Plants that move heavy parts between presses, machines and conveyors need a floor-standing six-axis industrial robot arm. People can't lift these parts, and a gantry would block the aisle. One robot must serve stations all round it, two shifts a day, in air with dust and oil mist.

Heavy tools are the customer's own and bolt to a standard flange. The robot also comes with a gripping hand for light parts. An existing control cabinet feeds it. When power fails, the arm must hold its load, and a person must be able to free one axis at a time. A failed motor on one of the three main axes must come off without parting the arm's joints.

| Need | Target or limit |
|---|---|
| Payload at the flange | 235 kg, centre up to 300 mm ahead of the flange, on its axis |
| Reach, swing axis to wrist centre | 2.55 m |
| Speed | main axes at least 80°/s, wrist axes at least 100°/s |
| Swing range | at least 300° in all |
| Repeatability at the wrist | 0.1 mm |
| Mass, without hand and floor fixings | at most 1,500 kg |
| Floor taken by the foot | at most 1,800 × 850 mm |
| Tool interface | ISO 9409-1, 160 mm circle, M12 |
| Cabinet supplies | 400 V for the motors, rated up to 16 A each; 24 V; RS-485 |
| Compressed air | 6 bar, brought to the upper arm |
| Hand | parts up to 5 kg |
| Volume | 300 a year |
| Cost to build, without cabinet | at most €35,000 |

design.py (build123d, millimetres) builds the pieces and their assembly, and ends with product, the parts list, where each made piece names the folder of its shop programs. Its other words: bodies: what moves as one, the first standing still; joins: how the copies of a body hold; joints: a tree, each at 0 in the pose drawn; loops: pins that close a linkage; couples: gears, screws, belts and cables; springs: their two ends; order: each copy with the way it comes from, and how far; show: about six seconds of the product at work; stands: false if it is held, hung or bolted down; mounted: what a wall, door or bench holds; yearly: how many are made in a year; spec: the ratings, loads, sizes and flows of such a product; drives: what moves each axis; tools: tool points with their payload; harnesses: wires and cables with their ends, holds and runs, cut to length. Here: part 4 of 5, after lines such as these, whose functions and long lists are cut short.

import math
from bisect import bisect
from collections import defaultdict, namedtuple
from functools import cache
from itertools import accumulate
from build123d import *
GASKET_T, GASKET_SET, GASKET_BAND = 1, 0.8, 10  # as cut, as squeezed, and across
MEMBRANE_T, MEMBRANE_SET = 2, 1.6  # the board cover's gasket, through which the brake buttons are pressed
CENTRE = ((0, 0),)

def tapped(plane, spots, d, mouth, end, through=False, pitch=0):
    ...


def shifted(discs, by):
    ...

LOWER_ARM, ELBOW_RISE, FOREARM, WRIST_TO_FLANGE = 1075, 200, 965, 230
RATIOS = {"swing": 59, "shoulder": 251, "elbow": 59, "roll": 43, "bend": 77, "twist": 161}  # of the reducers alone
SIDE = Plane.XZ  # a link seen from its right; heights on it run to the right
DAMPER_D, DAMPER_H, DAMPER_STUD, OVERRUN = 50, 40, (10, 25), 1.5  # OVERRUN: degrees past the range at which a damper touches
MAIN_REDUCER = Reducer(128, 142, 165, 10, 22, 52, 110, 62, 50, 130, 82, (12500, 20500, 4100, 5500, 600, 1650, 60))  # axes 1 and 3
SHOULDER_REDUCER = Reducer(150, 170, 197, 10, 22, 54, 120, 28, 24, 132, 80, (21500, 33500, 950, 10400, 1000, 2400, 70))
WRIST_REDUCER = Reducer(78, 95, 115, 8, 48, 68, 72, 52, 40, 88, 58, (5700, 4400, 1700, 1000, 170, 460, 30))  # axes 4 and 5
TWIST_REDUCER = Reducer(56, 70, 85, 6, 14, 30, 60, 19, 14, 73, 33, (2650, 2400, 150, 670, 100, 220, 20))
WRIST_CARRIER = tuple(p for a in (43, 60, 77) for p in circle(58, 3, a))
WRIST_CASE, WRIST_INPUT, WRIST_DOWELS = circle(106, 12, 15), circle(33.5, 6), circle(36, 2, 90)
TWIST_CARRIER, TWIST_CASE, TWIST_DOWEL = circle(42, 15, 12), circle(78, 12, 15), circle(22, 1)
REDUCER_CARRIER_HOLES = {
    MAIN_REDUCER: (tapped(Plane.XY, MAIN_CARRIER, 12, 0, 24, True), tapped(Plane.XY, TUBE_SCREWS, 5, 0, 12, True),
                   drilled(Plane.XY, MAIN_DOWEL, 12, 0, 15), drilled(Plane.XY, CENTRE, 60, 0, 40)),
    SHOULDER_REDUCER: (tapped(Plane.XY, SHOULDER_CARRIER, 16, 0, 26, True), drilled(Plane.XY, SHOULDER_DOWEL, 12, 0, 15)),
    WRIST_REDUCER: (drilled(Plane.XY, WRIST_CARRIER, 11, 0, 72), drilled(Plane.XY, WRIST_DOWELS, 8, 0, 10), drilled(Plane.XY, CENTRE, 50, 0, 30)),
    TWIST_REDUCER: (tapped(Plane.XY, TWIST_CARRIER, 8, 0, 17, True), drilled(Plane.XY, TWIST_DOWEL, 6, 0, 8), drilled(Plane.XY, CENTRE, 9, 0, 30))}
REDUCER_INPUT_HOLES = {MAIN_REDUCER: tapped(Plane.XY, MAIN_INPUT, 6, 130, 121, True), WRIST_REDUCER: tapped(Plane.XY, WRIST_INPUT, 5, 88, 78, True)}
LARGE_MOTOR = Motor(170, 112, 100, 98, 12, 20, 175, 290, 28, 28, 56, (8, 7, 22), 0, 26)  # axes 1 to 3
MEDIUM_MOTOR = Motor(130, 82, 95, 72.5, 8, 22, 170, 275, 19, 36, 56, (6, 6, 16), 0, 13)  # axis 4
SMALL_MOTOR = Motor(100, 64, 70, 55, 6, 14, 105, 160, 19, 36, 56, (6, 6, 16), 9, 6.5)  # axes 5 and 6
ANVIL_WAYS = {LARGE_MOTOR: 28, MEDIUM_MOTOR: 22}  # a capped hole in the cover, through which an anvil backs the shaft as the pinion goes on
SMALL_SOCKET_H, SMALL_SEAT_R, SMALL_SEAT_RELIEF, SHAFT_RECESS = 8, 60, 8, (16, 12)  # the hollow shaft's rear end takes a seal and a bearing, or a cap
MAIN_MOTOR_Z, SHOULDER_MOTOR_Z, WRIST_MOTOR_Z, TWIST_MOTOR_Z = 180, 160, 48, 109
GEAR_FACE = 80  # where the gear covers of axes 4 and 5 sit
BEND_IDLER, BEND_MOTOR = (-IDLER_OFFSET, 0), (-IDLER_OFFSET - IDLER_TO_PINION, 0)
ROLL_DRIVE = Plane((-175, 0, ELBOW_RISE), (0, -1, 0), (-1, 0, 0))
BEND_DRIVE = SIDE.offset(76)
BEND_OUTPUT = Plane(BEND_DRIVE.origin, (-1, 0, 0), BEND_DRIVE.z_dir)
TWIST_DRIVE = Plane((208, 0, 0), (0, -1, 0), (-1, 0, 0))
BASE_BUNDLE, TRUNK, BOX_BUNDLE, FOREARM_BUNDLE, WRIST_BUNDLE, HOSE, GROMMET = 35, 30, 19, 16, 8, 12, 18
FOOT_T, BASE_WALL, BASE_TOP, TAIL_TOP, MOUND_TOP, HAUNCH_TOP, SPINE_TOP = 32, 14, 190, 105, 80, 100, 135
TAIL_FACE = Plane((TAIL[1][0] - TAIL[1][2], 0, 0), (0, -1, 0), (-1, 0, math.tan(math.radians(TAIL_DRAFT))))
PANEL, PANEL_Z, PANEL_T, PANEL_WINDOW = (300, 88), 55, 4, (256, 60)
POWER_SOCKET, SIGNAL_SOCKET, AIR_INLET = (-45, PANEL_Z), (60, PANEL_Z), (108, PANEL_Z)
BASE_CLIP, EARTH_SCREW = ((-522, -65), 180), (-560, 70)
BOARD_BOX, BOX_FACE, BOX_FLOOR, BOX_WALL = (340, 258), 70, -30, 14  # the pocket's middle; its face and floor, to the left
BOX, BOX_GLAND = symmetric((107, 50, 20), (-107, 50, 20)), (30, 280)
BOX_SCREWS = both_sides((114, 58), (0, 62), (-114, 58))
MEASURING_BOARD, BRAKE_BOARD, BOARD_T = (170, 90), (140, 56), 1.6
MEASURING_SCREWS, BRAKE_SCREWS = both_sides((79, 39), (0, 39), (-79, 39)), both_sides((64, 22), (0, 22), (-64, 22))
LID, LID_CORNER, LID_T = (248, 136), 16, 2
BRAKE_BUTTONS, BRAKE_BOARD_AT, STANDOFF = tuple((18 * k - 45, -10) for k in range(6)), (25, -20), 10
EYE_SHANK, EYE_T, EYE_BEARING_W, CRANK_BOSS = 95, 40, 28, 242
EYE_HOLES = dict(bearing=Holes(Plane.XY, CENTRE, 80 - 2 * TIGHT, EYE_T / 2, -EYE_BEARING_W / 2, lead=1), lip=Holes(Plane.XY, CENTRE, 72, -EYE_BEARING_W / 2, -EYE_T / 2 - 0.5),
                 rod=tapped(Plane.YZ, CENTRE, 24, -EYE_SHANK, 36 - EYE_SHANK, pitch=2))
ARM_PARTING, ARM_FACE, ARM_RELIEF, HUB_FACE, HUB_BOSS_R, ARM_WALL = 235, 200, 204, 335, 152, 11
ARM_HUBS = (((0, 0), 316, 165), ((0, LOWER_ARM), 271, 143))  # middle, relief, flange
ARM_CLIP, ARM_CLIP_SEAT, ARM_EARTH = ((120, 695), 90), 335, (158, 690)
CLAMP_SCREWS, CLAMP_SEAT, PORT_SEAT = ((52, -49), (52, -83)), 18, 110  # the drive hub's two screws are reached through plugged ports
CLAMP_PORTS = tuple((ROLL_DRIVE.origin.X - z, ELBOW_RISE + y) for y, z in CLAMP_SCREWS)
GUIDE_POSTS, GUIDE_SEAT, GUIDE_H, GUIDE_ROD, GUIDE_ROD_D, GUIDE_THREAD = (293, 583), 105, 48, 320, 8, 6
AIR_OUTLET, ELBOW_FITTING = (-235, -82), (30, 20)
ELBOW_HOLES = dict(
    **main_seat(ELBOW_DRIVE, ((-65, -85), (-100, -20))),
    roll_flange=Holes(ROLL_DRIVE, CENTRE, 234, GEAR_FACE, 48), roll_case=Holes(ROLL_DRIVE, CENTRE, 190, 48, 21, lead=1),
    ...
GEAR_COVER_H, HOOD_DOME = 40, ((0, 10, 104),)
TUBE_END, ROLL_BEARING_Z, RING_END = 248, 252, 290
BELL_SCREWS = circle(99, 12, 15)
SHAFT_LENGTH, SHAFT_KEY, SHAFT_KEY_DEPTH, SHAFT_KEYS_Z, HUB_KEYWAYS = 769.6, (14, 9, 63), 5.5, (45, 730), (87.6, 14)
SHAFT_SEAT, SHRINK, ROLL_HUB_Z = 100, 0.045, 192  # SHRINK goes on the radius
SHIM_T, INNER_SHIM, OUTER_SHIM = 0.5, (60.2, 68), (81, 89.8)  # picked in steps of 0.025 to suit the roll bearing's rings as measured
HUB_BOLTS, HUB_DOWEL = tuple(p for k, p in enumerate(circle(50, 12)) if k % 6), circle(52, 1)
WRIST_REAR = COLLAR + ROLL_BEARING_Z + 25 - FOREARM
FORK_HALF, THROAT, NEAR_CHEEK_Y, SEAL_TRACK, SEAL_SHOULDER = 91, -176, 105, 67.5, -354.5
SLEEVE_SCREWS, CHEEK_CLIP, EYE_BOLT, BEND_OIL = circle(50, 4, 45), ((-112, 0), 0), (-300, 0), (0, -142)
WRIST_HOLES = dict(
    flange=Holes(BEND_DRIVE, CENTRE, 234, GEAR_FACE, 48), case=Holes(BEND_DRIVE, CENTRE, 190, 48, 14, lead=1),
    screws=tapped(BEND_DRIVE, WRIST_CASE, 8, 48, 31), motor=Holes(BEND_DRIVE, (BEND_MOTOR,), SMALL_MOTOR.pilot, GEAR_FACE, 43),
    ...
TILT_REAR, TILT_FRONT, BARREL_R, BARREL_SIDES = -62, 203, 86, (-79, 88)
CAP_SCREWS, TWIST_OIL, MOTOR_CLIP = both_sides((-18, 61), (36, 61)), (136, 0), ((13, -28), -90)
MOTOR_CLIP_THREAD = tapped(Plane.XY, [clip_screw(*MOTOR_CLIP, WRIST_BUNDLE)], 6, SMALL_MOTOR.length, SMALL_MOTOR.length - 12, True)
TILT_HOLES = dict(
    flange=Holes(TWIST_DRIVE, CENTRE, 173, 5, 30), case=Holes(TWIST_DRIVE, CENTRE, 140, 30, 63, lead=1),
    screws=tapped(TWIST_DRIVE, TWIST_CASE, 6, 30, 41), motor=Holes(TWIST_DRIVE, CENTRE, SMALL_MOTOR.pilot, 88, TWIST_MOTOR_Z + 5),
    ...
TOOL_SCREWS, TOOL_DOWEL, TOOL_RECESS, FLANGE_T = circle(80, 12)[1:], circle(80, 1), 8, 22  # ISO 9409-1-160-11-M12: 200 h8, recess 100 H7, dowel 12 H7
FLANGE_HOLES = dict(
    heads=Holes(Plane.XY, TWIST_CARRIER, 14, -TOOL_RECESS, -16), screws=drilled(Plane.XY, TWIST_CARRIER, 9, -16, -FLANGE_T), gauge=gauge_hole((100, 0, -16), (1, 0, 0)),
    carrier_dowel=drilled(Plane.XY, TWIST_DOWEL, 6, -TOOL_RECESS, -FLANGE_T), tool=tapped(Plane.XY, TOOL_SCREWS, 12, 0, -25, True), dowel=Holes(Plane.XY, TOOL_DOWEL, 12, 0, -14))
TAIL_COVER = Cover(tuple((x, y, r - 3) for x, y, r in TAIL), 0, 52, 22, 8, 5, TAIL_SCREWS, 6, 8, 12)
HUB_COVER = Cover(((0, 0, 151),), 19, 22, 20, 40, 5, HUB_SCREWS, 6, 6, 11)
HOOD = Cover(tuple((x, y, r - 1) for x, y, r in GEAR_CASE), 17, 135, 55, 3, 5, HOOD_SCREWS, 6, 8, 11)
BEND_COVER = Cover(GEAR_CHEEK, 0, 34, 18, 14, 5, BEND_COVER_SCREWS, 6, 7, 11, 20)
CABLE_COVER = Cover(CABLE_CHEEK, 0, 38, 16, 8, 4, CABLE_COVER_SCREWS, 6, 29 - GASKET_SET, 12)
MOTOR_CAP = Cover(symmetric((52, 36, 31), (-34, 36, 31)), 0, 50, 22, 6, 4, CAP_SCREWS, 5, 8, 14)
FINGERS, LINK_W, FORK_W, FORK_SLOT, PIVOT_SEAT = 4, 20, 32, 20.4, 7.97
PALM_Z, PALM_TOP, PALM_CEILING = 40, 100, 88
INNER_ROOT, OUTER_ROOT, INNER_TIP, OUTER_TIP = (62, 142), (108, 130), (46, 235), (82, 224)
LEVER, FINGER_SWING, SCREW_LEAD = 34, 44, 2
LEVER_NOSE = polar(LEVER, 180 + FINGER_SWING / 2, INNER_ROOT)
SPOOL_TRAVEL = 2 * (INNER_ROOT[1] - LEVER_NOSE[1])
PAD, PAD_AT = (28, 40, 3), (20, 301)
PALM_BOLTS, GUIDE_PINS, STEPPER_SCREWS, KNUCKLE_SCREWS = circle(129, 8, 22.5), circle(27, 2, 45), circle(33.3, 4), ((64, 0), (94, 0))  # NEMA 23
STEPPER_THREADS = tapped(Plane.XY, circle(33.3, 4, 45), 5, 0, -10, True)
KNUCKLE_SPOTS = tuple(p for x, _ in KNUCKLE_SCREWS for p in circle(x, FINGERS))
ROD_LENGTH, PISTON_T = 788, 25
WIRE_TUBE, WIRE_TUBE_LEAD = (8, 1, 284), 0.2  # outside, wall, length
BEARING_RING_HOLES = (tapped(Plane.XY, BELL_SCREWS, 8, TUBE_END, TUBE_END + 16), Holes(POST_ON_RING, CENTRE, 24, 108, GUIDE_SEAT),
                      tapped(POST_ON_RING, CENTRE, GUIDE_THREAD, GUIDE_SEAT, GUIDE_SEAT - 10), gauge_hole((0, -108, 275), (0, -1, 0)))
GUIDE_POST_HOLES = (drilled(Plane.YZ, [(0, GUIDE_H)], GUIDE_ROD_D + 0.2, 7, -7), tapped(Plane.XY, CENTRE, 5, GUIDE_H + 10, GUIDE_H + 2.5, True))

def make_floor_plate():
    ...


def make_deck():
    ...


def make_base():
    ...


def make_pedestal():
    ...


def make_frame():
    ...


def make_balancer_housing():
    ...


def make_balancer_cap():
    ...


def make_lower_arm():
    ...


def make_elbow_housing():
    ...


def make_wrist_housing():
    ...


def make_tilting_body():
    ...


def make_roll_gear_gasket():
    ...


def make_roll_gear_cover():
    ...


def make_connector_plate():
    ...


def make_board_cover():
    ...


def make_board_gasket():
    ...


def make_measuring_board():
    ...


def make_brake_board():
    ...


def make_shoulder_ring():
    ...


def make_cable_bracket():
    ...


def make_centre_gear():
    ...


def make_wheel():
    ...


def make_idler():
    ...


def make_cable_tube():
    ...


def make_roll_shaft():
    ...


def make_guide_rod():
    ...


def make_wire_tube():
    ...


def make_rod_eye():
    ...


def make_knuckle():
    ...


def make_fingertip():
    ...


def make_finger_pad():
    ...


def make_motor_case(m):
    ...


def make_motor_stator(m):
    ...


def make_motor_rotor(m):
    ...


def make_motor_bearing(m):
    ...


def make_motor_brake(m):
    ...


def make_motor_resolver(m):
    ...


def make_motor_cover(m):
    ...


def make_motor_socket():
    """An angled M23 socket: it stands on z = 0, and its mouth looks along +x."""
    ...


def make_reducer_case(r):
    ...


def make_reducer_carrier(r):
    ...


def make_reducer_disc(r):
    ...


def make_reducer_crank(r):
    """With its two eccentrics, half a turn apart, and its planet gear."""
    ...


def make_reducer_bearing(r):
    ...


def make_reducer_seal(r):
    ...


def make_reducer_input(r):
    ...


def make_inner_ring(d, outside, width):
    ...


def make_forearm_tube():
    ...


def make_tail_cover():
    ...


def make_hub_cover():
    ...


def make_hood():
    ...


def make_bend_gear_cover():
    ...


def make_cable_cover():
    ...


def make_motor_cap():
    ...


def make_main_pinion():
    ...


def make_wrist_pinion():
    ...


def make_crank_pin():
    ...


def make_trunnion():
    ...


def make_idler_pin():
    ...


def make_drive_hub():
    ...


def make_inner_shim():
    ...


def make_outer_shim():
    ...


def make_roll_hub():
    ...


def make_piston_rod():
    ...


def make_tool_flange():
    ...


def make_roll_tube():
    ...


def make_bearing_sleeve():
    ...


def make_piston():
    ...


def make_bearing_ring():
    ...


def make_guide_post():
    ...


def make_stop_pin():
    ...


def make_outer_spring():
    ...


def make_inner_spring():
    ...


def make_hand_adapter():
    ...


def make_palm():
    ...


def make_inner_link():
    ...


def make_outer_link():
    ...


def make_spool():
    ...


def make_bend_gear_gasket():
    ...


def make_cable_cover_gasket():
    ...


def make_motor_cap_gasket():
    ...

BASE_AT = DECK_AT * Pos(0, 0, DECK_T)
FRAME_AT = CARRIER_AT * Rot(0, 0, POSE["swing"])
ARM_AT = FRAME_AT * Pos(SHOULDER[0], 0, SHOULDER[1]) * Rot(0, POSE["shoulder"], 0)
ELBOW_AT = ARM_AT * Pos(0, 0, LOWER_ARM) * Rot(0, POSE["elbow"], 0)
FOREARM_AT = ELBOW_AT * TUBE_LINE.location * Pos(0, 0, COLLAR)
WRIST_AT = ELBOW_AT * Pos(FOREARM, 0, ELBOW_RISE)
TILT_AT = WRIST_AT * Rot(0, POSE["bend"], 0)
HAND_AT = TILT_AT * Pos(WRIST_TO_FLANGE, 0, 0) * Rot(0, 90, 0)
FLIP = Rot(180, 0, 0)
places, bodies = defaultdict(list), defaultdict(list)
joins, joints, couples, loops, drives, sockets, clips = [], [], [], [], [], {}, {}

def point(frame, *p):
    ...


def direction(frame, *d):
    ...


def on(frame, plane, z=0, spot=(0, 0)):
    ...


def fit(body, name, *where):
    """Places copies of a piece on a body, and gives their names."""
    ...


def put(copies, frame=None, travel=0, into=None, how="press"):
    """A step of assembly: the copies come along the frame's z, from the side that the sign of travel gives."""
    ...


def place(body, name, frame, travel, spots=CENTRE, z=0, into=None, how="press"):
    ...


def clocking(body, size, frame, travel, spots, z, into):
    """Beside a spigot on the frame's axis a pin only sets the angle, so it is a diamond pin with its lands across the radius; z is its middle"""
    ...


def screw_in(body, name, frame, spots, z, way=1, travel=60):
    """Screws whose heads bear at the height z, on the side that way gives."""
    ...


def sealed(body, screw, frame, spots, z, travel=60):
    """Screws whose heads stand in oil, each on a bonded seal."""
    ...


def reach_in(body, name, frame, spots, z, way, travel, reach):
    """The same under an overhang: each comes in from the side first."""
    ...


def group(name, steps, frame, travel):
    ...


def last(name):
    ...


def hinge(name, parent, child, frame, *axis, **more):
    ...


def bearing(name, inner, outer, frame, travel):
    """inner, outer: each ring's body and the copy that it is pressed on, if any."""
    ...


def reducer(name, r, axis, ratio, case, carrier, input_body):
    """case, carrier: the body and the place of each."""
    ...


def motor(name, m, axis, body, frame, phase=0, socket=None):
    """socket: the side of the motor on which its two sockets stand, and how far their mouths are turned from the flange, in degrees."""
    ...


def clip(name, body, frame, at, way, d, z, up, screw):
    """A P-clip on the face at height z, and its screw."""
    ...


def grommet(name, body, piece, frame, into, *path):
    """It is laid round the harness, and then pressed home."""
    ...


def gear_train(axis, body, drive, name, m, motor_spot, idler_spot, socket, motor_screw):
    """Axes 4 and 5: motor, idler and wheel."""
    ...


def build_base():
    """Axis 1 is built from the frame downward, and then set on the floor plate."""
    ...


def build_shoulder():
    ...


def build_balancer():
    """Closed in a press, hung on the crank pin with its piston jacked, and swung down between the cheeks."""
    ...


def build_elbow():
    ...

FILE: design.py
def build_wrist():
    bend, twist, side = on(WRIST_AT, BEND_DRIVE), on(TILT_AT, TWIST_DRIVE), on(WRIST_AT, SIDE)
    left, carrier, motor_at = side * FLIP, HAND_AT * Pos(0, 0, -FLANGE_T) * FLIP, twist * Pos(0, 0, TWIST_MOTOR_Z) * Rot(0, 0, -90)
    roll, recess = on(ELBOW_AT, ROLL_DRIVE), SMALL_MOTOR.length - 6 - SHAFT_RECESS[1]
    shaft, bend_carrier = roll * Pos(0, 0, -2.2) * FLIP, on(TILT_AT, BEND_OUTPUT)
    keys = [put(fit("wrist", "Shaft key", *[shaft * Rot(0, 0, a) * Pos(0, 0, z) for z in SHAFT_KEYS_Z]), shaft * Rot(0, 0, a) * Rot(0, 90, 0), 20) for a in (0, 180)]
    hinge("bend", "wrist", "tilting body", WRIST_AT, 0, 1, 0)
    hinge("twist", "tilting body", "hand", carrier * Pos(0, 0, 30), 0, 0, -1)
    tilting = [
        place("tilting body", "Tilting body", TILT_AT, 0),
        *group("twist motor", [put(motor("Wrist motor", SMALL_MOTOR, "twist", "tilting body", motor_at, 90)), place("tilting body", "O-ring 72x2", motor_at, -80, z=0.8),
                               put(fit("twist rotor", "Motor key 6", motor_at * Rot(0, 0, 90)), twist * Rot(0, 90, 0), 20),
                               put(fit("twist rotor", "Wire tube seal", motor_at * Pos(0, 0, recess + 7) * FLIP), motor_at, 30, last("Wrist motor rotor")),
                               bearing("Tube bearing", ("hand", None), ("twist rotor", last("Wrist motor rotor")), motor_at * Pos(0, 0, recess + 7), 30)], twist, 240),
        screw_in("tilting body", "Screw M6x25", twist, TILT_HOLES["motor_screws"].spots, TWIST_MOTOR_Z + SMALL_MOTOR.flange, travel=180),
        *clip("cap", "tilting body", motor_at, *MOTOR_CLIP, WRIST_BUNDLE, SMALL_MOTOR.length, 1, "Screw M6x12"),
        *group("twist reducer", reducer("Twist reducer", TWIST_REDUCER, "twist", -RATIOS["twist"], ("tilting body", twist), ("hand", carrier), "twist rotor"), twist, -100),
        screw_in("tilting body", "Screw M6x25", twist, TWIST_CASE, TWIST_REDUCER.flange_from, -1), screw_in("tilting body", "Oil plug", TILT_AT, [TWIST_OIL], TILT_HOLES["oil"].mouth),
        place("hand", "O-ring 56x3", carrier, -30, z=1.2),
        *group("tool flange", [place("hand", "Tool flange", HAND_AT, 0), clocking("hand", "6x20", carrier, 30, TWIST_DOWEL, -2, "Tool flange-1"),
                               place("hand", "Wire tube", HAND_AT, -30, z=-TOOL_RECESS - WIRE_TUBE[2], into="Tool flange-1", how="glue")], HAND_AT, 320),
        screw_in("hand", "Screw M8x20", HAND_AT, TWIST_CARRIER, FLANGE_HOLES["heads"].end),
        clocking("tilting body", "8x20", on(TILT_AT, BEND_DRIVE), 30, WRIST_DOWELS, 0, "Tilting body-1"),
        bearing("Thin bearing", ("wrist", "Bearing sleeve-1"), ("tilting body", "Tilting body-1"), left * Pos(0, 0, 78), 30)]
    wrist = [
        place("wrist", "Wrist housing", WRIST_AT, 0), screw_in("wrist", "Oil plug", on(WRIST_AT, Plane.YZ), WRIST_HOLES["vents"].spots, THROAT),
        *group("roll bearing", [place("upper arm", "Bearing ring", FOREARM_AT, 0), put(fit("upper arm", "Wrist seal", FOREARM_AT * Pos(0, 0, 289) * FLIP), FOREARM_AT, 30, "Bearing ring-1"),
                                place("upper arm", "Outer shim", FOREARM_AT, -40, z=277),
                                bearing("Roll bearing", ("wrist", None), ("upper arm", None), FOREARM_AT * Pos(0, 0, ROLL_BEARING_Z), -50)], FOREARM_AT, -60),
        clocking("wrist", "6x20", FOREARM_AT, -60, HUB_DOWEL, 282, "Wrist housing-1"),
        *group("roll shaft", [place("wrist", "Roll shaft", shaft, 0), *keys, place("wrist", "Roll hub", FOREARM_AT, 100, into="Roll shaft-1"),
                              place("wrist", "Inner shim", FOREARM_AT, 40, z=ROLL_BEARING_Z - SHIM_T)], FOREARM_AT, -70),
        screw_in("wrist", "Screw M10x110", FOREARM_AT, HUB_BOLTS, ROLL_HUB_Z, -1, 130),
        *group("tilting body", tilting, on(WRIST_AT, Plane.YZ), 300),
        *group("bend reducer", [*reducer("Bend reducer", WRIST_REDUCER, "bend", -RATIOS["bend"], ("wrist", bend), ("tilting body", bend_carrier), "bend wheel"),
                                place("tilting body", "Carrier cap", bend_carrier, -30, z=1, into="Bend reducer carrier-1"),
                                place("tilting body", "O-ring 138x3", bend_carrier, -30, z=1.2)], bend, 120),
        screw_in("wrist", "Screw M8x35", bend, WRIST_CASE, WRIST_REDUCER.flange_to),
        *sealed("tilting body", "Screw M10x85", bend_carrier, WRIST_CARRIER, WRIST_REDUCER.back, 100),
        place("wrist", "Bearing sleeve", left, 50), screw_in("wrist", "Screw M6x16", left, SLEEVE_SCREWS, 109),
        *gear_train("bend", "wrist", bend, "Wrist motor", SMALL_MOTOR, BEND_MOTOR, BEND_IDLER, None, "Screw M6x25"),
        place("bend rotor", "Shaft cap", bend * Pos(*BEND_MOTOR, WRIST_MOTOR_Z) * FLIP, 30, z=recess, into=last("Wrist motor rotor")),
        *close("wrist", "Bend gear cover", BEND_COVER, bend * Pos(0, 0, GEAR_FACE), "Screw M6x16", "Bend gear gasket"),
        *(screw_in("wrist", "Oil plug", WRIST_AT, [BEND_OIL], way * WRIST_HOLES["oil"].mouth, way) for way in (1, -1)),
        *clip("cheek", "wrist", side, *CHEEK_CLIP, WRIST_BUNDLE, -NEAR_CHEEK_Y, -1, "Screw M6x12"), screw_in("wrist", "Eye bolt", WRIST_AT, [EYE_BOLT], WRIST_HOLES["eye"].mouth)]
    posts, top = [(x, 0) for x in GUIDE_POSTS], ELBOW_RISE + GUIDE_SEAT
    joins.append(["Drive hub-1", "Roll shaft-1", "clamp"])
    return [
        *group("wrist", wrist, FOREARM_AT, 800), *reach_in("upper arm", "Screw M8x30", FOREARM_AT, BELL_SCREWS, 232, -1, 40, 70),
        screw_in("wrist", "Screw M16x50", on(roll, Plane.YZ), CLAMP_SCREWS, CLAMP_SEAT, travel=160), screw_in("upper arm", "Port plug", on(ELBOW_AT, SIDE), CLAMP_PORTS, PORT_SEAT),
        screw_in("upper arm", "Guide post", ELBOW_AT, posts, top),
        place("upper arm", "Guide rod", on(ELBOW_AT, Plane.YZ, (sum(GUIDE_POSTS) - GUIDE_ROD) / 2, (0, top + GUIDE_H)), GUIDE_ROD),
        screw_in("upper arm", "Set screw", ELBOW_AT, posts, top + GUIDE_H + GUIDE_ROD_D / 2 + 8)]


def build_hand():
    spool = HAND_AT * Pos(0, 0, LEVER_NOSE[1])
    hinge("lead screw", "hand", "lead screw", HAND_AT * Pos(0, 0, PALM_CEILING))
    joints.append({"name": "grip", "type": "slide", "on": "hand", "moves": "spool", "at": point(spool), "axis": direction(spool), "range": [0, SPOOL_TRAVEL]})
    couples.append({"follows": "lead screw", "drive": "grip", "ratio": -360 / SCREW_LEAD, "between": ["Lead screw-1", "Lead nut-1"], "unit": True})
    drives.append({"joint": "grip", "by": ["Hand motor-1", "Lead screw-1"], "rated": 700, "peak": 1000, "speed": 15, "brake": False})
    stepper = HAND_AT * Pos(0, 0, PALM_CEILING) * Rot(0, 0, 45)
    steps = [place("hand", "Palm", HAND_AT, 0), put([*fit("hand", "Hand motor", stepper), *fit("lead screw", "Lead screw", stepper)], HAND_AT, -150),
             screw_in("hand", "Screw M5x20", HAND_AT, STEPPER_SCREWS, PALM_TOP), place("hand", "Dowel 6x80", HAND_AT, 30, GUIDE_PINS, PALM_CEILING, "Palm-1"),
             *group("spool", [place("spool", "Spool", spool, 0), place("spool", "Lead nut", spool, 40, into="Spool-1")], spool, 80)]
    for k in range(1, FINGERS + 1):
        flat = on(HAND_AT * Rot(0, 0, 360 * k / FINGERS), SIDE)
        inner, outer, tip = f"inner link {k}", f"outer link {k}", f"fingertip {k}"
        finger = [place("hand", "Knuckle", flat, 0)]
        for link, name, pivots in ((inner, "Inner link", (INNER_ROOT, INNER_TIP)), (outer, "Outer link", (OUTER_ROOT, OUTER_TIP))):
            hinge(link, "hand", link, flat * Pos(*pivots[0]))
            finger += group(link, [place(link, name, flat, 0), place(link, "Finger bush", flat, 30, pivots, LINK_W / 2, last(name))], HAND_AT, 60)
        hinge(tip, inner, tip, flat * Pos(*INNER_TIP))
        finger += [place("hand", "Dowel 8x32", flat, 40, (INNER_ROOT, OUTER_ROOT), -FORK_W / 2, last("Knuckle")), put(fit(tip, "Fingertip", flat), HAND_AT, 60),
                   place(tip, "Dowel 8x32", flat, 40, (INNER_TIP, OUTER_TIP), -FORK_W / 2, last("Fingertip")),
                   place(tip, "Finger pad", flat * Pos(*PAD_AT) * Rot(0, -90, 0), 10, into=last("Fingertip"), how="glue")]
        loops.append({"between": [outer, tip], "at": point(flat, *OUTER_TIP, 0), "axis": direction(flat)})
        loops.append({"between": ["spool", inner], "type": "slot", "at": point(flat, *LEVER_NOSE, 0), "axis": direction(flat), "along": direction(flat, 1, 0, 0)})
        steps += group(f"finger {k}", finger, flat * Rot(0, 90, 0), 120)
    steps.append(screw_in("hand", "Screw M6x25", HAND_AT, KNUCKLE_SPOTS, PALM_CEILING, -1, 90))
    return [*group("hand", steps, HAND_AT, 80), screw_in("hand", "Palm bolt", HAND_AT, PALM_BOLTS, 54), *reach_in("hand", "Palm nut", HAND_AT, PALM_BOLTS, 22, -1, 20, 100)]


def close(body, name, cover, face, screw, gasket=None):
    seat = face * Pos(0, 0, GASKET_SET if gasket else 0)
    return [*([place(body, gasket, face, 120)] if gasket else []), place(body, name, seat, 120), screw_in(body, screw, seat, cover.screws, cover.grip, travel=80)]


def build_electrics():
    """What the harness is laid to."""
    return [
        clocking("hand", "12x24", HAND_AT, 30, TOOL_DOWEL, -2, "Tool flange-1"), place("hand", "Hand adapter", HAND_AT, 40),
        screw_in("hand", "Screw M12x25", HAND_AT, TOOL_SCREWS[::2], 10),
        screw_in("frame", "Board stud", POCKET_AT, MEASURING_SCREWS, BOX_FLOOR, travel=120), place("frame", "Measuring board", POCKET_AT, 120, z=BOX_FLOOR + STANDOFF),
        screw_in("frame", "Screw M3x6", POCKET_AT, MEASURING_SCREWS, BOX_FLOOR + STANDOFF + BOARD_T, travel=120)]


def build_covers():
    lid, posts = POCKET_AT * Pos(0, 0, BOX_FACE + MEMBRANE_SET), shifted(BRAKE_SCREWS, BRAKE_BOARD_AT)
    return [
        grommet("pocket", "frame", "Box grommet", on(FRAME_AT, Plane.YZ, BOARD_BOX[0] - 128, BOX_GLAND), "Frame-1", (0, 0, -25)),
        grommet("wrist", "wrist", "Wrist grommet", on(WRIST_AT, Plane.YZ, WRIST_REAR + 6), "Wrist housing-1", (0, 0, 55), (200, 0, 0)),
        *group("board cover", [
            place("frame", "Board cover", lid, 0), place("frame", "Board gasket", lid, -20, z=-MEMBRANE_T, into="Board cover-1", how="glue"),
            place("frame", "Board spacer", lid, -20, posts, -STANDOFF), screw_in("frame", "Screw M3x6", lid, posts, LID_T),
            place("frame", "Brake board", lid, -20, [BRAKE_BOARD_AT], -STANDOFF - BOARD_T), screw_in("frame", "Screw M3x6", lid, posts, -STANDOFF - BOARD_T, -1)], lid, 60),
        screw_in("frame", "Screw M5x12", lid, BOX_SCREWS, LID_T),
        *close("base", "Tail cover", TAIL_COVER, BASE_AT * Pos(0, 0, TAIL_TOP), "Screw M6x20"),
        *(step for hub in ARM_HUBS for step in close("lower arm", "Hub cover", HUB_COVER, on(ARM_AT, SIDE, HUB_FACE, hub[0]), "Screw M6x16")),
        *close("upper arm", "Hood", HOOD, on(ELBOW_AT, ROLL_DRIVE, GEAR_FACE + GASKET_SET + GEAR_COVER_H), "Screw M6x20"),
        *close("wrist", "Cable cover", CABLE_COVER, on(WRIST_AT, SIDE, -NEAR_CHEEK_Y) * FLIP, "Screw M6x35", "Cable cover gasket"),
        *close("tilting body", "Motor cap", MOTOR_CAP, on(TILT_AT, Plane.YZ, TILT_REAR) * FLIP, "Screw M5x16", "Motor cap gasket")]


POCKET_AT = on(FRAME_AT, SIDE, spot=BOARD_BOX) * Rot(0, 180, 0)
BASE_EARTH_AT, ARM_EARTH_AT = BASE_AT * Pos(*EARTH_SCREW, FOOT_T + 2), on(ARM_AT, SIDE, ARM_CLIP_SEAT, ARM_EARTH) * FLIP
AIR_ELBOW_AT = on(ELBOW_AT, ROLL_DRIVE, GEAR_FACE + GASKET_SET, AIR_OUTLET) * Rot(0, 0, -90) * FLIP
order = [*build_base(), *build_shoulder(), *build_balancer(), *build_elbow(), *build_wrist(), *build_electrics(), *build_hand(), *build_covers()]


# Wiring
# The controller, with its drives and its stop circuit, stands in a cabinet of its own. At the base's sockets it gives:
#   400 V, three phases for each motor, up to 16 A rated   power socket, pins 1 to 18; earths of motors, base and lower arm on 23 to 30
#   24 V 4 A for the brakes, through two safety contactors  power socket, 19 and 20 -> brake board -> measuring board -> each motor's brake
#   24 V 1 A for the release buttons, by a key switch       power socket, 21; on 22 the controller sees whether any brake is live
#   24 V 0.4 A and RS-485 for the resolvers                 signal socket, 1 to 4 -> measuring board -> each motor's resolver
#   24 V 2 A, two phases for the hand's stepper             signal socket, 5 to 8
#   air at 6 bar                                            air inlet -> coupling on the upper arm
# The key switch is fed by a 24 V 7 Ah battery beside the cabinet, which keeps it charged; the battery has a 2 A fuse at its positive pole,
# and its 0 V joins pin 20 on the robot's side of the contactors.
# The drives limit each motor to 2.5 times its rated current, for a second; the measuring board and each brake have a fuse of their own.
# Each motor has a plug of 600 V for its phases and another for its signals. The motor cables' screens are clamped to the power socket's frame and
# to the motors' earths; those of the signal cables end on the measuring board.
# Where they twist, the cables lie loose and greased side by side, and are clamped with the axis in the middle of its range.
# The air hose goes with the harness through axis 3: a free loop from lower to upper arm would lie in the hood's sweep

CURRENTS = {"swing": (16, 4, 11.9, 0.8), "shoulder": (16, 4, 11.9, 0.8), "elbow": (16, 4, 11.9, 0.8),  # a phase's amps and mm2, the cable across, the brake's amps
            "roll": (8, 1.5, 8.5, 0.6), "bend": (5, 0.75, 6.9, 0.4), "twist": (5, 0.75, 6.9, 0.4)}
LINK_NETS, HAND_NETS = ("+24V", "GND", "RS485A", "RS485B"), ("A+", "A-", "B+", "B-")
BRAKE_SUPPLY_NETS = ("+24VR", "0VB", "+24VB", "LIVE")
BRAKE_NETS = (*(f"BRAKE{axis}" for axis in range(1, 7)), "0VB", "0VB")
CORE_COLOURS, PHASE_COLOURS = ("white", "brown", "green", "yellow", "grey", "pink", "red", "blue"), ("brown", "black", "grey", "green-yellow")
WRIST_PLUGS, WRIST_PLUGS_AT = {"power": ("Mini-Fit 2x2", 22), "signal": ("Micro-Fit 2x6", 0), "hand": ("Micro-Fit 2x2", -20)}, (-182, 112)  # under the cable cover


def motor_nets(axis):
    return *(f"{phase}{axis}" for phase in "UVW"), "PE"


def signal_nets(axis):
    return "EXC", "GND", f"SIN{axis}", "BIAS", f"COS{axis}", "BIAS", f"BRAKE{axis}", "0VB"


def cores(nets, amps, first=1, last=1):
    """A cable's cores on consecutive pins, from those given at its two ends."""
    return [[net, str(first + k), str(last + k), CORE_COLOURS[k], amps[k] if isinstance(amps, list) else amps] for k, net in enumerate(nets)]


def cable(kind, d, start, end, cores):
    return {"kind": kind, "d": d, "from": start, "to": end, "cores": cores}


def through(frame, *points):
    return [point(frame, *p) for p in points]


def covered(cover, *via):
    return {"via": list(via), "cover": cover}


def wrist_plugs(way, other):
    """One half of the three plug pairs at which the wrist comes off."""
    return {f"wrist {use}": {"on": "Wrist housing-1", "by": plug, "mates": f"{other}.wrist {use}", "keyed": "coding ribs", "at": point(WRIST_AT, *WRIST_PLUGS_AT, z),
                             "out": direction(WRIST_AT, way, 0, 0), "row": direction(WRIST_AT)} for use, (plug, z) in WRIST_PLUGS.items()}


def build_harness():
    panel = on(BASE_AT, TAIL_FACE)
    inward = {"out": direction(panel, 0, 0, -1), "row": direction(panel, 1, 0, 0)}
    ends = {
        "power": {"on": "Power socket-1", "by": "screw", "pitch": 3.6, "at": point(panel, *POWER_SOCKET, PANEL_T - 12), **inward},
        "signal": {"on": "Signal socket-1", "by": "solder", "pitch": 2.5, "at": point(panel, *SIGNAL_SOCKET, PANEL_T - 14), **inward},
        "air in": {"on": "Air inlet-1", "by": "fitting", "at": point(panel, *AIR_INLET, PANEL_T - 14), **inward},
        "earth": {"on": "Earth screw-1", "by": "ring M6", "at": point(BASE_EARTH_AT, 0, 0, 0.7), "out": direction(BASE_AT, -1, 0, 0), "row": direction(BASE_AT)},
        "arm earth": {"on": "Earth screw-2", "by": "ring M6", "at": point(ARM_EARTH_AT, 0, 0, 0.7), "out": direction(ARM_AT), "row": direction(ARM_EARTH_AT)},
        "air out": {"on": "Air elbow-1", "by": "fitting", "at": point(AIR_ELBOW_AT, ELBOW_FITTING[0], 0, ELBOW_FITTING[1]), "out": direction(AIR_ELBOW_AT, 1, 0, 0)},
        "brake supply": {"board": "Brake board-1", "ref": "J1"}, "brakes out": {"board": "Brake board-1", "ref": "J2"},
        **{name: {"board": "Measuring board-1", "ref": f"J{k}", "keyed": "coding pins"} for k, name in enumerate(("axes 1", "axes 2", "axes 3", "link", "brakes in"), 1)},
        **{name: end for name, end in sockets.items() if not name.startswith("twist")}, **wrist_plugs(-1, "Wrist")}
    wires = [["PE", "power.29", "earth.1", "2.5 mm2 green-yellow flex"], ["PE", "power.30", "arm earth.1", "2.5 mm2 green-yellow flex"],
             *([net, f"brakes out.{k}", f"brakes in.{k}", f"0.5 mm2 {'blue' if net == '0VB' else 'red'} flex", 1.9 if net == "0VB" else 0.8] for k, net in enumerate(BRAKE_NETS, 1))]
    cables = [{"kind": "blue PU hose", "d": HOSE, "from": "air in", "to": "air out"},
              cable("4x0.25 screened robot cable", 5.2, "signal", "link", cores(LINK_NETS, 0.4)),
              cable("4x0.34 screened robot cable", 5.2, "signal", "wrist hand", cores(HAND_NETS, 2, 5)),
              cable("4x0.75 robot cable", 6.4, "power", "brake supply", cores(BRAKE_SUPPLY_NETS, [3.8, 3.8, 1, 0.01], 19))]
    for k, (axis, (amps, mm2, d, brake)) in enumerate(CURRENTS.items(), 1):
        plug, pins = "wrist" if axis == "twist" else axis, (3 * k - 2, 3 * k - 1, 3 * k, 22 + k)
        phases = [[net, str(pin), str(n), colour, amps * (net != "PE")] for n, (net, pin, colour) in enumerate(zip(motor_nets(k), pins, PHASE_COLOURS), 1)]
        cables += [cable(f"4x{mm2} screened robot cable 600 V", d, "power", f"{plug} power", phases),
                   cable("8x0.14 screened robot cable, twisted pairs", 5.4, f"axes {(k + 1) // 2}", f"{plug} signal", cores(signal_nets(k), [0.05] * 6 + [brake] * 2, 1 if k % 2 else 10))]
    holds = {**{name: hold for name, hold in clips.items() if name not in ("cheek", "cap")},
             "tail": {"at": point(BASE_AT, -600, BASE_CLIP[0][1], 55), "along": direction(BASE_AT, 1, 0, 0)}}
    runs = [
        covered("ties", "power", 225, "tail"), covered("ties", "signal", 185, "tail"), ["air in", 195, "tail"], ["earth", 160, "tail"], covered("ties", "tail", 78, "base"),
        ["base", 1120, *through(BASE_AT, (-330, -45, 58), (-160, -10, 58), (-30, 0, 130), (0, 0, 260), (0, 0, 400)), "swing"],
        ["swing", 235, *through(FRAME_AT, (12, -6, 380), (62, -8, 424)), "swing power"],
        ["swing", 555, *through(FRAME_AT, (35, 0, 395), (170, 40, 420), (280, 180, 434)), "shoulder power"],
        covered("braid", "swing", 315, *through(FRAME_AT, (20, 8, 372), (80, 20, 372), (135, 28, 305)), "pocket"),
        ["pocket", 220, *through(FRAME_AT, (160, 22, 300), (122, 8, 360)), "swing signal"],
        ["pocket", 420, *through(FRAME_AT, (165, 55, 305), (190, 120, 380), (300, 165, 428)), "shoulder signal"],
        ["pocket", 120, "axes 1"], ["pocket", 160, "axes 2"], ["pocket", 205, "axes 3"], ["pocket", 170, "link"], ["pocket", 195, "brake supply"],
        ["brakes out", 120, *through(POCKET_AT, (-66, -36, 22)), "brakes in"],
        covered("braid", "swing", 325, *through(FRAME_AT, (10, -12, 382), (45, -55, 432), (75, -90, 500)), "web"),
        covered("braid", "web", 415, *through(FRAME_AT, (180, -88, 680), (300, -88, 735)), "ear"),
        covered("sleeve", "ear", 1010, *through(ARM_AT, (60, -100, 370), (128, -160, 530), (122, -285, 585)), "arm"),
        ["arm", 855, *through(ARM_AT, (70, -290, 900), (15, -295, 1010), (0, -235, 1075), (0, -100, 1075)), "elbow"],
        ["arm", 150, *through(ARM_AT, (140, -318, 752)), "arm earth"],
        ["elbow", 230, *through(ELBOW_AT, (3, 175, 13), (-8, 219, 62)), "elbow power"], ["elbow", 190, *through(ELBOW_AT, (-2, 165, 20), (-15, 186, 68)), "elbow signal"],
        *(["elbow", 415, *through(ELBOW_AT, (20, 185, 5), (110, y + 10, 25), (160, y, 90), (115, y, 144)), f"roll {use}"] for use, y in (("power", 215), ("signal", 200))),
        ["elbow", 700, *through(ELBOW_AT, (0, 190, -25), (-40, 235, -135), (-190, 245, -170), (-280, 240, -20)), "air out"],
        covered("braid", "elbow", 445, *through(ELBOW_AT, (20, 180, 0), (105, 205, 15), (200, 155, 70)), "side"),
        covered("braid", "side", 280, *through(ELBOW_AT, (228, 95, 290), (190, 45, 325)), "top front", 205, "top rear"),
        ["top rear", 1395, *through(ELBOW_AT, (-215, 0, 346), (-305, 0, 346), (-385, 0, 275), (-305, 0, 200), (0, 0, 200), (500, 0, 200)), "wrist"],
        ["wrist", 265, *through(WRIST_AT, (-312, 30, 10), (-303, 85, 28), (-280, 126, 6), (-257, 100, -21)), "bend power"],
        ["wrist", 230, *through(WRIST_AT, (-312, 30, -24), (-298, 85, -24), (-265, 100, -24)), "bend signal"],
        *(["wrist", 240, *through(WRIST_AT, (-312, 30, z / 2), (-290, 92, z)), f"wrist {use}"] for use, (_, z) in WRIST_PLUGS.items())]
    return {"name": "Manipulator", "after": "Measuring board-1", "ends": ends, "holds": holds, "runs": runs, "wires": wires, "cables": cables}

def build_wrist_harness():
    """Loose fine cores and pairs, which bear the twist of axes 5 and 6."""
    stepper, (amps, *_, brake), nets = HAND_AT * Rot(0, 0, 45), CURRENTS["twist"], signal_nets(6)
    ends = {**wrist_plugs(1, "Manipulator"), **{name: end for name, end in sockets.items() if name.startswith("twist")},
            "hand": {"on": "Hand motor-1", "by": "JST XH 4", "at": point(stepper, 28.2, 0, 44), "out": direction(stepper, 1, 0, 0), "row": direction(stepper, 0, 1, 0), "fitted_in_place": True}}
    wires = [*([net, f"wrist power.{k}", f"twist power.{k}", f"AWG18 {colour} PTFE 600 V", amps * (net != "PE")] for k, (net, colour) in enumerate(zip(motor_nets(6), PHASE_COLOURS), 1)),
             *([nets[k - 1], f"wrist signal.{k}", f"twist signal.{k}", f"AWG24 {CORE_COLOURS[k - 1]} PTFE", brake] for k in (7, 8)),
             *([net, f"wrist hand.{k}", f"hand.{k}", f"AWG22 {colour} PTFE", 2] for k, (net, colour) in enumerate(zip(HAND_NETS, CORE_COLOURS), 1))]
    cables = [cable("2x0.08 screened robot cable, twisted pair", 2.4, "wrist signal", "twist signal", cores(nets[k - 1:k + 1], 0.05, k, k)) for k in (1, 3, 5)]
    runs = [*([f"wrist {use}", 68 if z else 63, "cheek"] for use, (_, z) in WRIST_PLUGS.items()),
            ["cheek", 275, *through(WRIST_AT, (-50, 126, 0), (4, 108, 0)), *through(TILT_AT, (-5, 66, 0), (-52, 58, -8)), "cap"],
            *(["cap", length, *through(TILT_AT, (-85, 5, z), (-99, -10, z)), f"twist {use}"] for use, length, z in (("power", 90, 8), ("signal", 105, -12))),
            ["cap", 520, *through(TILT_AT, (-82, 4, -14), (-86, 0, -2), (-55, 0, 0), (215, 0, 0)), *through(stepper, (5, 0, 16), (45, 0, 20), (70, 0, 32)), "hand"]]
    return {"name": "Wrist", "after": "Measuring board-1", "ends": ends, "holds": {name: clips[name] for name in ("cheek", "cap")}, "runs": runs, "wires": wires, "cables": cables}


# What the pieces are

ORANGE, CHARCOAL, SLATE = "#f57f0c paint", "#3a3e48 paint", "#2c323b paint"
STEPPER = "lead screw stepper motor NEMA 23 x 56, 24 V 2 A, screw Tr10 x 2, 88 long, with collar nut"
BEARINGS = {"Thin": ((80, 100, 10), "sealed thin section bearing 61816, 80 x 100 x 10, 12.7 kN", 150), "Idler": ((20, 42, 12), "BEARING 6004", 70),
            "Crank": ((40, 80, EYE_BEARING_W), "sealed spherical roller bearing BS2-2208, 40 x 80 x 28, 90 kN", 570),
            "Roll": ((120, 180, 25), "crossed roller bearing RB12025, 100 kN", 2620), "Tube": ((8, 16, 5), "BEARING 688", 4)}


def made(material, finish, *names):
    return {name: {"folder": name.lower().replace(" ", "_"), "material": material, "finish": finish} for name in names}


def bought(name, finish, grams, threads=(), **more):
    return {"bought": name, "finish": finish, "grams": round(grams), **({"threads": threads} if threads else {}), **more}


def stud(d, pitch, z0, z1):
    return [{"male": True, "d": d, "pitch": pitch, "from": [0, 0, z0], "to": [0, 0, z1]}]


def threads(*groups):
    return [{"male": False, "d": h.d, "pitch": h.pitch, "from": point(h.plane.location, x, y, h.mouth), "to": point(h.plane.location, x, y, h.end)}
            for h in groups if h and h.pitch for x, y in h.spots]


def motor_pieces(name, m, rating, finish):
    """The parts of a motor, each with its share of the mass in per cent."""
    parts = {"case": (finish, 17, ()), "stator": ("copper", 40, ()), "rotor": ("steel", 23, ()), "bearing": ("ground steel", 0.7, ()),
             "brake": ("blackened steel", 10, ()), "resolver": ("brass", 1, ()), "cover": (ORANGE, 6.5, threads(m is SMALL_MOTOR and MOTOR_CLIP_THREAD)), "socket": ("nickel", 0.4, ())}
    unit = f"AC servo motor {m.side} square, 400 V {rating}, with shaft seal, 24 V spring brake and resolver"
    return {f"{name} {part}": bought(unit, look, 10 * m.kg * share, holes) for part, (look, share, holes) in parts.items() if f"{name} {part}" in places}


def reducer_pieces(name, r, rating):
    parts = (("case", "blackened steel", ()), ("carrier", "steel", threads(*REDUCER_CARRIER_HOLES[r])), ("input", "steel", threads(REDUCER_INPUT_HOLES.get(r))),
             ("disc", "ground steel", ()), ("crank", "steel", ()), ("bearing", "ground steel", ()), ("seal", "black rubber", ()))
    return {f"{name} {part}": bought(f"cycloidal reducer {2 * r.flange} across, {rating}", look, grams, holes, **({"material": "rubber"} if part == "seal" else {}))
            for (part, look, holes), grams in zip(parts, r.grams)}


def copies(name, shape):
    return [where * shape for where in places[name]]


pieces = {
    **made("mild steel S235", CHARCOAL, "Floor plate", "Deck"),
    **made("ductile iron", ORANGE, "Base", "Pedestal", "Frame", "Balancer housing", "Balancer cap", "Lower arm", "Elbow housing", "Wrist housing",
           "Tilting body", "Forearm tube"),
    **made("aluminium A356", ORANGE, "Tail cover", "Hub cover", "Hood", "Bend gear cover", "Cable cover", "Motor cap", "Roll gear cover"),
    **made("steel DC01", SLATE, "Board cover"),
    **made("mild steel S235", "zinc steel", "Connector plate", "Cable bracket"),
    **made("aluminium 5052-H32", "#e9e7e4 paint", "Shoulder ring"),
    **made("FR4", "green plastic", "Measuring board", "Brake board"),
    **made("case-hardening steel 16MnCr5", "steel", "Main pinion", "Wrist pinion", "Centre gear", "Wheel", "Idler"),
    **made("alloy steel 42CrMo4", "steel", "Crank pin", "Trunnion", "Idler pin", "Roll shaft", "Drive hub", "Roll hub"),
    **made("alloy steel 42CrMo4", "chrome", "Piston rod"),
    **made("alloy steel 42CrMo4", "nickel", "Tool flange"),
    **made("steel C45", "steel", "Cable tube", "Roll tube", "Bearing sleeve", "Piston"),
    **made("steel C45", ORANGE, "Rod eye", "Bearing ring", "Guide post", "Stop pin"),
    **made("stainless steel 304", "stainless steel", "Guide rod", "Wire tube", "Inner shim", "Outer shim"),
    **made("spring steel", "black paint", "Outer spring", "Inner spring"),
    **made("aluminium 6061-T6", SLATE, "Hand adapter", "Palm", "Knuckle", "Inner link", "Outer link", "Fingertip"),
    **made("steel C45", "nickel", "Spool"),
    **made("rubber NBR", "black rubber", "Finger pad", "Roll gear gasket", "Bend gear gasket", "Cable cover gasket", "Motor cap gasket",
           "Board gasket"),
    **motor_pieces("Main motor", LARGE_MOTOR, "16 A, 5.5 kW, 26 N m, 4000 rpm at most", CHARCOAL),
    **motor_pieces("Shoulder motor", LARGE_MOTOR, "16 A, 5.5 kW, 26 N m, 4000 rpm at most, painted", ORANGE),
    **motor_pieces("Roll motor", MEDIUM_MOTOR, "8 A, 3 kW, 10 N m, 5000 rpm at most", ORANGE),
    **motor_pieces("Wrist motor", SMALL_MOTOR, "5 A, 1.7 kW, 5.5 N m, 6000 rpm at most, hollow shaft", CHARCOAL),
    **reducer_pieces("Main reducer", MAIN_REDUCER, "hollow, 59 to 1, 4900 N m, with taper roller bearings for a tilting moment of 17 kN m, momentary 26 kN m"),
    **reducer_pieces("Shoulder reducer", SHOULDER_REDUCER, "251 to 1, 7000 N m"),
    **reducer_pieces("Roll reducer", WRIST_REDUCER, "hollow, 43 to 1, 1400 N m"),
    **reducer_pieces("Bend reducer", WRIST_REDUCER, "hollow, 77 to 1, 1400 N m"),
    **reducer_pieces("Twist reducer", TWIST_REDUCER, "161 to 1, 700 N m"),
    **{f"{name} bearing {side} ring": bought(unit, "ground steel", grams * share) for name, (_, unit, grams) in BEARINGS.items() for side, share in (("inner", 0.4), ("outer", 0.6))},
    **{name: {"bought": name.replace(word, standard)} for word, standard in (("Screw", "ISO4762"), ("Dowel", "ISO2338"), ("O-ring", "ORING")) for name in places if name.startswith(word)},
    **{f"Diamond pin {d}x{length}": bought(f"diamond locating pin {d} x {length}, shank r6, hardened and ground steel", "ground steel", 0.005 * d * d * length)
       for d, length in ((6, 20), (8, 20), (12, 24), (12, 30))},
    **{f"Clip {d}": bought(f"rubber-lined cable clamp DIN 3016, {d} bore, band 16, for M6", "zinc steel", 6 + d / 2) for d in (WRIST_BUNDLE, FOREARM_BUNDLE, TRUNK, BASE_BUNDLE)},
    "Wire tube seal": bought("rotary shaft seal 8 x 16 x 7, type A, fkm", "black rubber", 2, material="rubber"),
    "Carrier cap": bought("sealing end cap 50 x 8, nbr", "black rubber", 16, material="rubber"),
    "Shaft cap": bought("sealing end cap 16 x 4, nbr", "black rubber", 2, material="rubber"),
    **{f"End cap {d}": bought(f"sealing end cap {d} x 4, nbr", ORANGE, d / 7, material="rubber") for d in ANVIL_WAYS.values()},
    "Tube seal": bought("rotary shaft seal 60 x 100 x 10, type A, nbr", "black rubber", 65, material="rubber"),
    "Roll tube seal": bought("rotary shaft seal 50 x 72 x 8, type A, nbr", "black rubber", 37, material="rubber"),
    "Wrist seal": bought("rotary shaft seal 135 x 165 x 10, type A, nbr", "black rubber", 130, material="rubber"),
    "Rod bush": bought("wrapped composite bush 4040", "bronze", 80),
    "Trunnion bush": bought("flanged composite bush 40 x 44 x 26, flange 53", "bronze", 62),
    "Finger bush": bought("wrapped composite bush 8 x 10 x 20", "bronze", 4),
    "Anchor bolt": bought("floor anchor M36, its part above the floor", "zinc steel", 1100),
    "Anchor washer": bought("anchor washer 37 x 110 x 8", "zinc steel", 520),
    "Foot bolt": {"bought": "ISO4017 M24x110", "finish": "zinc steel"},
    "Washer M12": {"bought": "ISO7089 M12"},
    "Washer M24": {"bought": "ISO7089 M24"},
    "Palm bolt": {"bought": "ISO4017 M10x45", "finish": "zinc steel"},
    "Palm nut": {"bought": "ISO7040 M10"},
    "Piston nut": {"bought": "ISO10511 M24x2"},
    "Clip nut": {"bought": "ISO7040 M6"},
    "Bonded seal M10": {"bought": "bonded seal M10, 10.7 x 16 x 1.5, nitrile, 400 bar", "finish": "zinc steel"},
    "Earth lock washer": {"bought": "serrated steel lock washer DIN 6798 A 6.4", "finish": "zinc steel"},
    "Earth screw": {"bought": "ISO4762 M6x12"},
    "Idler screw": {"bought": "ISO7380 M8x45"},
    "Idler washer": bought("large washer ISO 7093 M8", "zinc steel", 6),
    "Idler circlip": bought("bore circlip DIN 472 42 x 1.75, groove 44.5 x 1.85", "blackened steel", 5, material="spring steel"),
    "Crank washer": bought("shaft end washer 13.5 x 50 x 4", "zinc steel", 57),
    "Set screw": {"bought": "ISO4026 M5x8"},
    "Oil plug": bought("screw plug DIN908 M12x1.5, steel, hexagon socket 6, with captive seal", "zinc steel", 13, stud(12, 1.5, 0, -12)),
    "Port plug": bought("screw plug DIN908 M27x2, steel, hexagon socket 12", "zinc steel", 80, stud(27, 2, 0, -16)),
    "Eye bolt": bought("eye bolt DIN580 M10, 230 kg", "blackened steel", 110, stud(10, 1.5, 0, -17)),
    "Board stud": bought("male-female hexagon standoff M3 x 10 + 6", "brass", 2, stud(3, 0.5, 0, -6) + threads(tapped(Plane.XY, CENTRE, 3, STANDOFF, 3))),
    "Board spacer": bought("hexagon standoff M3 x 10", "brass", 2, threads(tapped(Plane.XY, CENTRE, 3, STANDOFF, 0))),
    "Damper": bought("stop buffer 50 x 40, polyurethane on a steel plate with stud M10 x 25", "black plastic", 140, stud(DAMPER_STUD[0], 1.5, 0, -DAMPER_STUD[1])),
    "Stop screw": {"bought": "ISO4026 M10x25"},
    "Power socket": bought("heavy-duty bulkhead socket 24B, 46 pins, 500 V 16 A", "grey paint", 320),
    "Signal socket": bought("M23 bulkhead socket, 12 pins, 160 V 7 A", "nickel", 60, stud(25, 1.5, 0, -14)),
    "Air inlet": bought("push-in bulkhead union, 12 mm tube, 10 bar", "nickel", 55, stud(20, 1.5, 0, -14)),
    "Signal socket nut": bought("panel nut M25x1.5", "nickel", 12, threads(tapped(Plane.XY, CENTRE, 25, 0, 5, pitch=1.5))),
    "Air inlet nut": bought("panel nut M20x1.5", "nickel", 9, threads(tapped(Plane.XY, CENTRE, 20, 0, 5, pitch=1.5))),
    "Air elbow": bought("push-in swivel elbow M16x1.5, 12 mm tube, 10 bar", "nickel", 60, stud(16, 1.5, 0, -10)),
    "Air coupling": bought("self-sealing air coupling DN 7.2, M16x1.5", "brass", 90, stud(16, 1.5, 0, -10)),
    "Hand motor": bought(STEPPER, "black paint", 700, threads(STEPPER_THREADS)),
    "Lead screw": bought(STEPPER, "steel", 65),
    "Lead nut": bought(STEPPER, "bronze", 44),
    "Motor key 8": bought("parallel key DIN 6885 A 8 x 7 x 22", "steel", 9),
    "Motor key 6": bought("parallel key DIN 6885 A 6 x 6 x 16", "steel", 4),
    "Shaft key": bought("parallel key DIN 6885 A 14 x 9 x 63", "steel", 59),
    "Box grommet": bought("split cable grommet 19 x 44, nbr", "black rubber", 26, material="rubber"),
    "Wrist grommet": bought("split cable grommet 16 x 64, nbr", "black rubber", 62, material="rubber"),
}
for name, planned in {  # made pieces that screw together
        "Guide post": stud(GUIDE_THREAD, 1, -2, -8.5) + threads(GUIDE_POST_HOLES[1]), "Elbow housing": threads(ELBOW_HOLES["post"]), "Bearing ring": threads(*BEARING_RING_HOLES),
        "Piston rod": stud(24, 2, -56, 2 - PISTON_T) + stud(24, 2, ROD_LENGTH + 6, ROD_LENGTH + 34), "Rod eye": threads(EYE_HOLES["rod"])}.items():
    pieces[name]["threads"] = planned

if __name__ == "__main__":
    assembly = Compound(children=[
        *copies("Floor plate", make_floor_plate()),  # Floor plate
        *copies("Deck", make_deck()),  # Deck
        *copies("Base", make_base()),  # Base
        *copies("Pedestal", make_pedestal()),  # Pedestal
        *copies("Frame", make_frame()),  # Frame
        *copies("Balancer housing", make_balancer_housing()),  # Balancer housing
        *copies("Balancer cap", make_balancer_cap()),  # Balancer cap
        *copies("Lower arm", make_lower_arm()),  # Lower arm
        *copies("Elbow housing", make_elbow_housing()),  # Elbow housing
        *copies("Wrist housing", make_wrist_housing()),  # Wrist housing
        *copies("Tilting body", make_tilting_body()),  # Tilting body
        *copies("Forearm tube", make_forearm_tube()),  # Forearm tube
        *copies("Tail cover", make_tail_cover()),  # Tail cover
        *copies("Hub cover", make_hub_cover()),  # Hub cover
        *copies("Hood", make_hood()),  # Hood
        *copies("Bend gear cover", make_bend_gear_cover()),  # Bend gear cover
        *copies("Cable cover", make_cable_cover()),  # Cable cover
        *copies("Motor cap", make_motor_cap()),  # Motor cap
        *copies("Roll gear cover", make_roll_gear_cover()),  # Roll gear cover
        *copies("Board cover", make_board_cover()),  # Board cover
        *copies("Connector plate", make_connector_plate()),  # Connector plate
        *copies("Cable bracket", make_cable_bracket()),  # Cable bracket
        *copies("Shoulder ring", make_shoulder_ring()),  # Shoulder ring
        *copies("Measuring board", make_measuring_board()),  # Measuring board
        *copies("Brake board", make_brake_board()),  # Brake board
        *copies("Main pinion", make_main_pinion()),  # Main pinion
        *copies("Wrist pinion", make_wrist_pinion()),  # Wrist pinion
        *copies("Centre gear", make_centre_gear()),  # Centre gear
        *copies("Wheel", make_wheel()),  # Wheel
        *copies("Idler", make_idler()),  # Idler
        *copies("Crank pin", make_crank_pin()),  # Crank pin
        *copies("Trunnion", make_trunnion()),  # Trunnion
        *copies("Idler pin", make_idler_pin()),  # Idler pin
        *copies("Roll shaft", make_roll_shaft()),  # Roll shaft
        *copies("Drive hub", make_drive_hub()),  # Drive hub
        *copies("Roll hub", make_roll_hub()),  # Roll hub
        *copies("Inner shim", make_inner_shim()),  # Inner shim
        *copies("Outer shim", make_outer_shim()),  # Outer shim
        *copies("Piston rod", make_piston_rod()),  # Piston rod
        *copies("Tool flange", make_tool_flange()),  # Tool flange
        *copies("Cable tube", make_cable_tube()),  # Cable tube
        *copies("Roll tube", make_roll_tube()),  # Roll tube
        *copies("Bearing sleeve", make_bearing_sleeve()),  # Bearing sleeve
        *copies("Piston", make_piston()),  # Piston
        *copies("Rod eye", make_rod_eye()),  # Rod eye
        *copies("Bearing ring", make_bearing_ring()),  # Bearing ring
        *copies("Guide post", make_guide_post()),  # Guide post
        *copies("Stop pin", make_stop_pin()),  # Stop pin
        *copies("Guide rod", make_guide_rod()),  # Guide rod
        *copies("Wire tube", make_wire_tube()),  # Wire tube
        *copies("Outer spring", make_outer_spring()),  # Outer spring
        *copies("Inner spring", make_inner_spring()),  # Inner spring
        *copies("Hand adapter", make_hand_adapter()),  # Hand adapter
        *copies("Palm", make_palm()),  # Palm
        *copies("Knuckle", make_knuckle()),  # Knuckle
        *copies("Inner link", make_inner_link()),  # Inner link
        *copies("Outer link", make_outer_link()),  # Outer link
        *copies("Fingertip", make_fingertip()),  # Fingertip
        *copies("Spool", make_spool()),  # Spool
        *copies("Finger pad", make_finger_pad()),  # Finger pad
        *copies("Roll gear gasket", make_roll_gear_gasket()),  # Roll gear gasket
        *copies("Bend gear gasket", make_bend_gear_gasket()),  # Bend gear gasket
        *copies("Cable cover gasket", make_cable_cover_gasket()),  # Cable cover gasket
        *copies("Motor cap gasket", make_motor_cap_gasket()),  # Motor cap gasket
        *copies("Board gasket", make_board_gasket()),  # Board gasket
        *copies("Main motor case", make_motor_case(LARGE_MOTOR)),  # Main motor case
        *copies("Main motor rotor", make_motor_rotor(LARGE_MOTOR)),  # Main motor rotor
        *copies("Main motor stator", make_motor_stator(LARGE_MOTOR)),  # Main motor stator
        *copies("Main motor bearing", make_motor_bearing(LARGE_MOTOR)),  # Main motor bearing
        *copies("Main motor brake", make_motor_brake(LARGE_MOTOR)),  # Main motor brake
        *copies("Main motor resolver", make_motor_resolver(LARGE_MOTOR)),  # Main motor resolver
        *copies("Main motor cover", make_motor_cover(LARGE_MOTOR)),  # Main motor cover
        *copies("Main motor socket", make_motor_socket()),  # Main motor socket
        *copies("Shoulder motor case", make_motor_case(LARGE_MOTOR)),  # Shoulder motor case
        *copies("Shoulder motor rotor", make_motor_rotor(LARGE_MOTOR)),  # Shoulder motor rotor
        *copies("Shoulder motor stator", make_motor_stator(LARGE_MOTOR)),  # Shoulder motor stator
        *copies("Shoulder motor bearing", make_motor_bearing(LARGE_MOTOR)),  # Shoulder motor bearing
        *copies("Shoulder motor brake", make_motor_brake(LARGE_MOTOR)),  # Shoulder motor brake
        *copies("Shoulder motor resolver", make_motor_resolver(LARGE_MOTOR)),  # Shoulder motor resolver
        *copies("Shoulder motor cover", make_motor_cover(LARGE_MOTOR)),  # Shoulder motor cover
        *copies("Shoulder motor socket", make_motor_socket()),  # Shoulder motor socket
        *copies("Roll motor case", make_motor_case(MEDIUM_MOTOR)),  # Roll motor case
        *copies("Roll motor rotor", make_motor_rotor(MEDIUM_MOTOR)),  # Roll motor rotor
        *copies("Roll motor stator", make_motor_stator(MEDIUM_MOTOR)),  # Roll motor stator
        *copies("Roll motor bearing", make_motor_bearing(MEDIUM_MOTOR)),  # Roll motor bearing
        *copies("Roll motor brake", make_motor_brake(MEDIUM_MOTOR)),  # Roll motor brake
        *copies("Roll motor resolver", make_motor_resolver(MEDIUM_MOTOR)),  # Roll motor resolver
        *copies("Roll motor cover", make_motor_cover(MEDIUM_MOTOR)),  # Roll motor cover
        *copies("Roll motor socket", make_motor_socket()),  # Roll motor socket
        *copies("Wrist motor case", make_motor_case(SMALL_MOTOR)),  # Wrist motor case
        *copies("Wrist motor rotor", make_motor_rotor(SMALL_MOTOR)),  # Wrist motor rotor
        *copies("Wrist motor stator", make_motor_stator(SMALL_MOTOR)),  # Wrist motor stator
        *copies("Wrist motor bearing", make_motor_bearing(SMALL_MOTOR)),  # Wrist motor bearing
        *copies("Wrist motor brake", make_motor_brake(SMALL_MOTOR)),  # Wrist motor brake
        *copies("Wrist motor resolver", make_motor_resolver(SMALL_MOTOR)),  # Wrist motor resolver
        *copies("Wrist motor cover", make_motor_cover(SMALL_MOTOR)),  # Wrist motor cover
        *copies("Main reducer case", make_reducer_case(MAIN_REDUCER)),  # Main reducer case
        *copies("Main reducer carrier", make_reducer_carrier(MAIN_REDUCER)),  # Main reducer carrier
        *copies("Main reducer input", make_reducer_input(MAIN_REDUCER)),  # Main reducer input
        *copies("Main reducer disc", make_reducer_disc(MAIN_REDUCER)),  # Main reducer disc
        *copies("Main reducer crank", make_reducer_crank(MAIN_REDUCER)),  # Main reducer crank
        *copies("Main reducer bearing", make_reducer_bearing(MAIN_REDUCER)),  # Main reducer bearing
        *copies("Main reducer seal", make_reducer_seal(MAIN_REDUCER)),  # Main reducer seal
        *copies("Shoulder reducer case", make_reducer_case(SHOULDER_REDUCER)),  # Shoulder reducer case
        *copies("Shoulder reducer carrier", make_reducer_carrier(SHOULDER_REDUCER)),  # Shoulder reducer carrier
        *copies("Shoulder reducer input", make_reducer_input(SHOULDER_REDUCER)),  # Shoulder reducer input
        *copies("Shoulder reducer disc", make_reducer_disc(SHOULDER_REDUCER)),  # Shoulder reducer disc
        *copies("Shoulder reducer crank", make_reducer_crank(SHOULDER_REDUCER)),  # Shoulder reducer crank
        *copies("Shoulder reducer bearing", make_reducer_bearing(SHOULDER_REDUCER)),  # Shoulder reducer bearing
        *copies("Shoulder reducer seal", make_reducer_seal(SHOULDER_REDUCER)),  # Shoulder reducer seal
        *copies("Roll reducer case", make_reducer_case(WRIST_REDUCER)),  # Roll reducer case
        *copies("Roll reducer carrier", make_reducer_carrier(WRIST_REDUCER)),  # Roll reducer carrier
        *copies("Roll reducer input", make_reducer_input(WRIST_REDUCER)),  # Roll reducer input
        *copies("Roll reducer disc", make_reducer_disc(WRIST_REDUCER)),  # Roll reducer disc
        *copies("Roll reducer crank", make_reducer_crank(WRIST_REDUCER)),  # Roll reducer crank
        *copies("Roll reducer bearing", make_reducer_bearing(WRIST_REDUCER)),  # Roll reducer bearing
        *copies("Roll reducer seal", make_reducer_seal(WRIST_REDUCER)),  # Roll reducer seal
        *copies("Bend reducer case", make_reducer_case(WRIST_REDUCER)),  # Bend reducer case
        *copies("Bend reducer carrier", make_reducer_carrier(WRIST_REDUCER)),  # Bend reducer carrier
        *copies("Bend reducer input", make_reducer_input(WRIST_REDUCER)),  # Bend reducer input
        *copies("Bend reducer disc", make_reducer_disc(WRIST_REDUCER)),  # Bend reducer disc
        *copies("Bend reducer crank", make_reducer_crank(WRIST_REDUCER)),  # Bend reducer crank
        *copies("Bend reducer bearing", make_reducer_bearing(WRIST_REDUCER)),  # Bend reducer bearing
        *copies("Bend reducer seal", make_reducer_seal(WRIST_REDUCER)),  # Bend reducer seal
        *copies("Twist reducer case", make_reducer_case(TWIST_REDUCER)),  # Twist reducer case
        *copies("Twist reducer carrier", make_reducer_carrier(TWIST_REDUCER)),  # Twist reducer carrier
        *copies("Twist reducer input", make_reducer_input(TWIST_REDUCER)),  # Twist reducer input
        *copies("Twist reducer disc", make_reducer_disc(TWIST_REDUCER)),  # Twist reducer disc
        *copies("Twist reducer crank", make_reducer_crank(TWIST_REDUCER)),  # Twist reducer crank
        *copies("Twist reducer bearing", make_reducer_bearing(TWIST_REDUCER)),  # Twist reducer bearing
        *copies("Twist reducer seal", make_reducer_seal(TWIST_REDUCER)),  # Twist reducer seal
        *copies("Thin bearing inner ring", make_inner_ring(*BEARINGS["Thin"][0])),  # Thin bearing inner ring
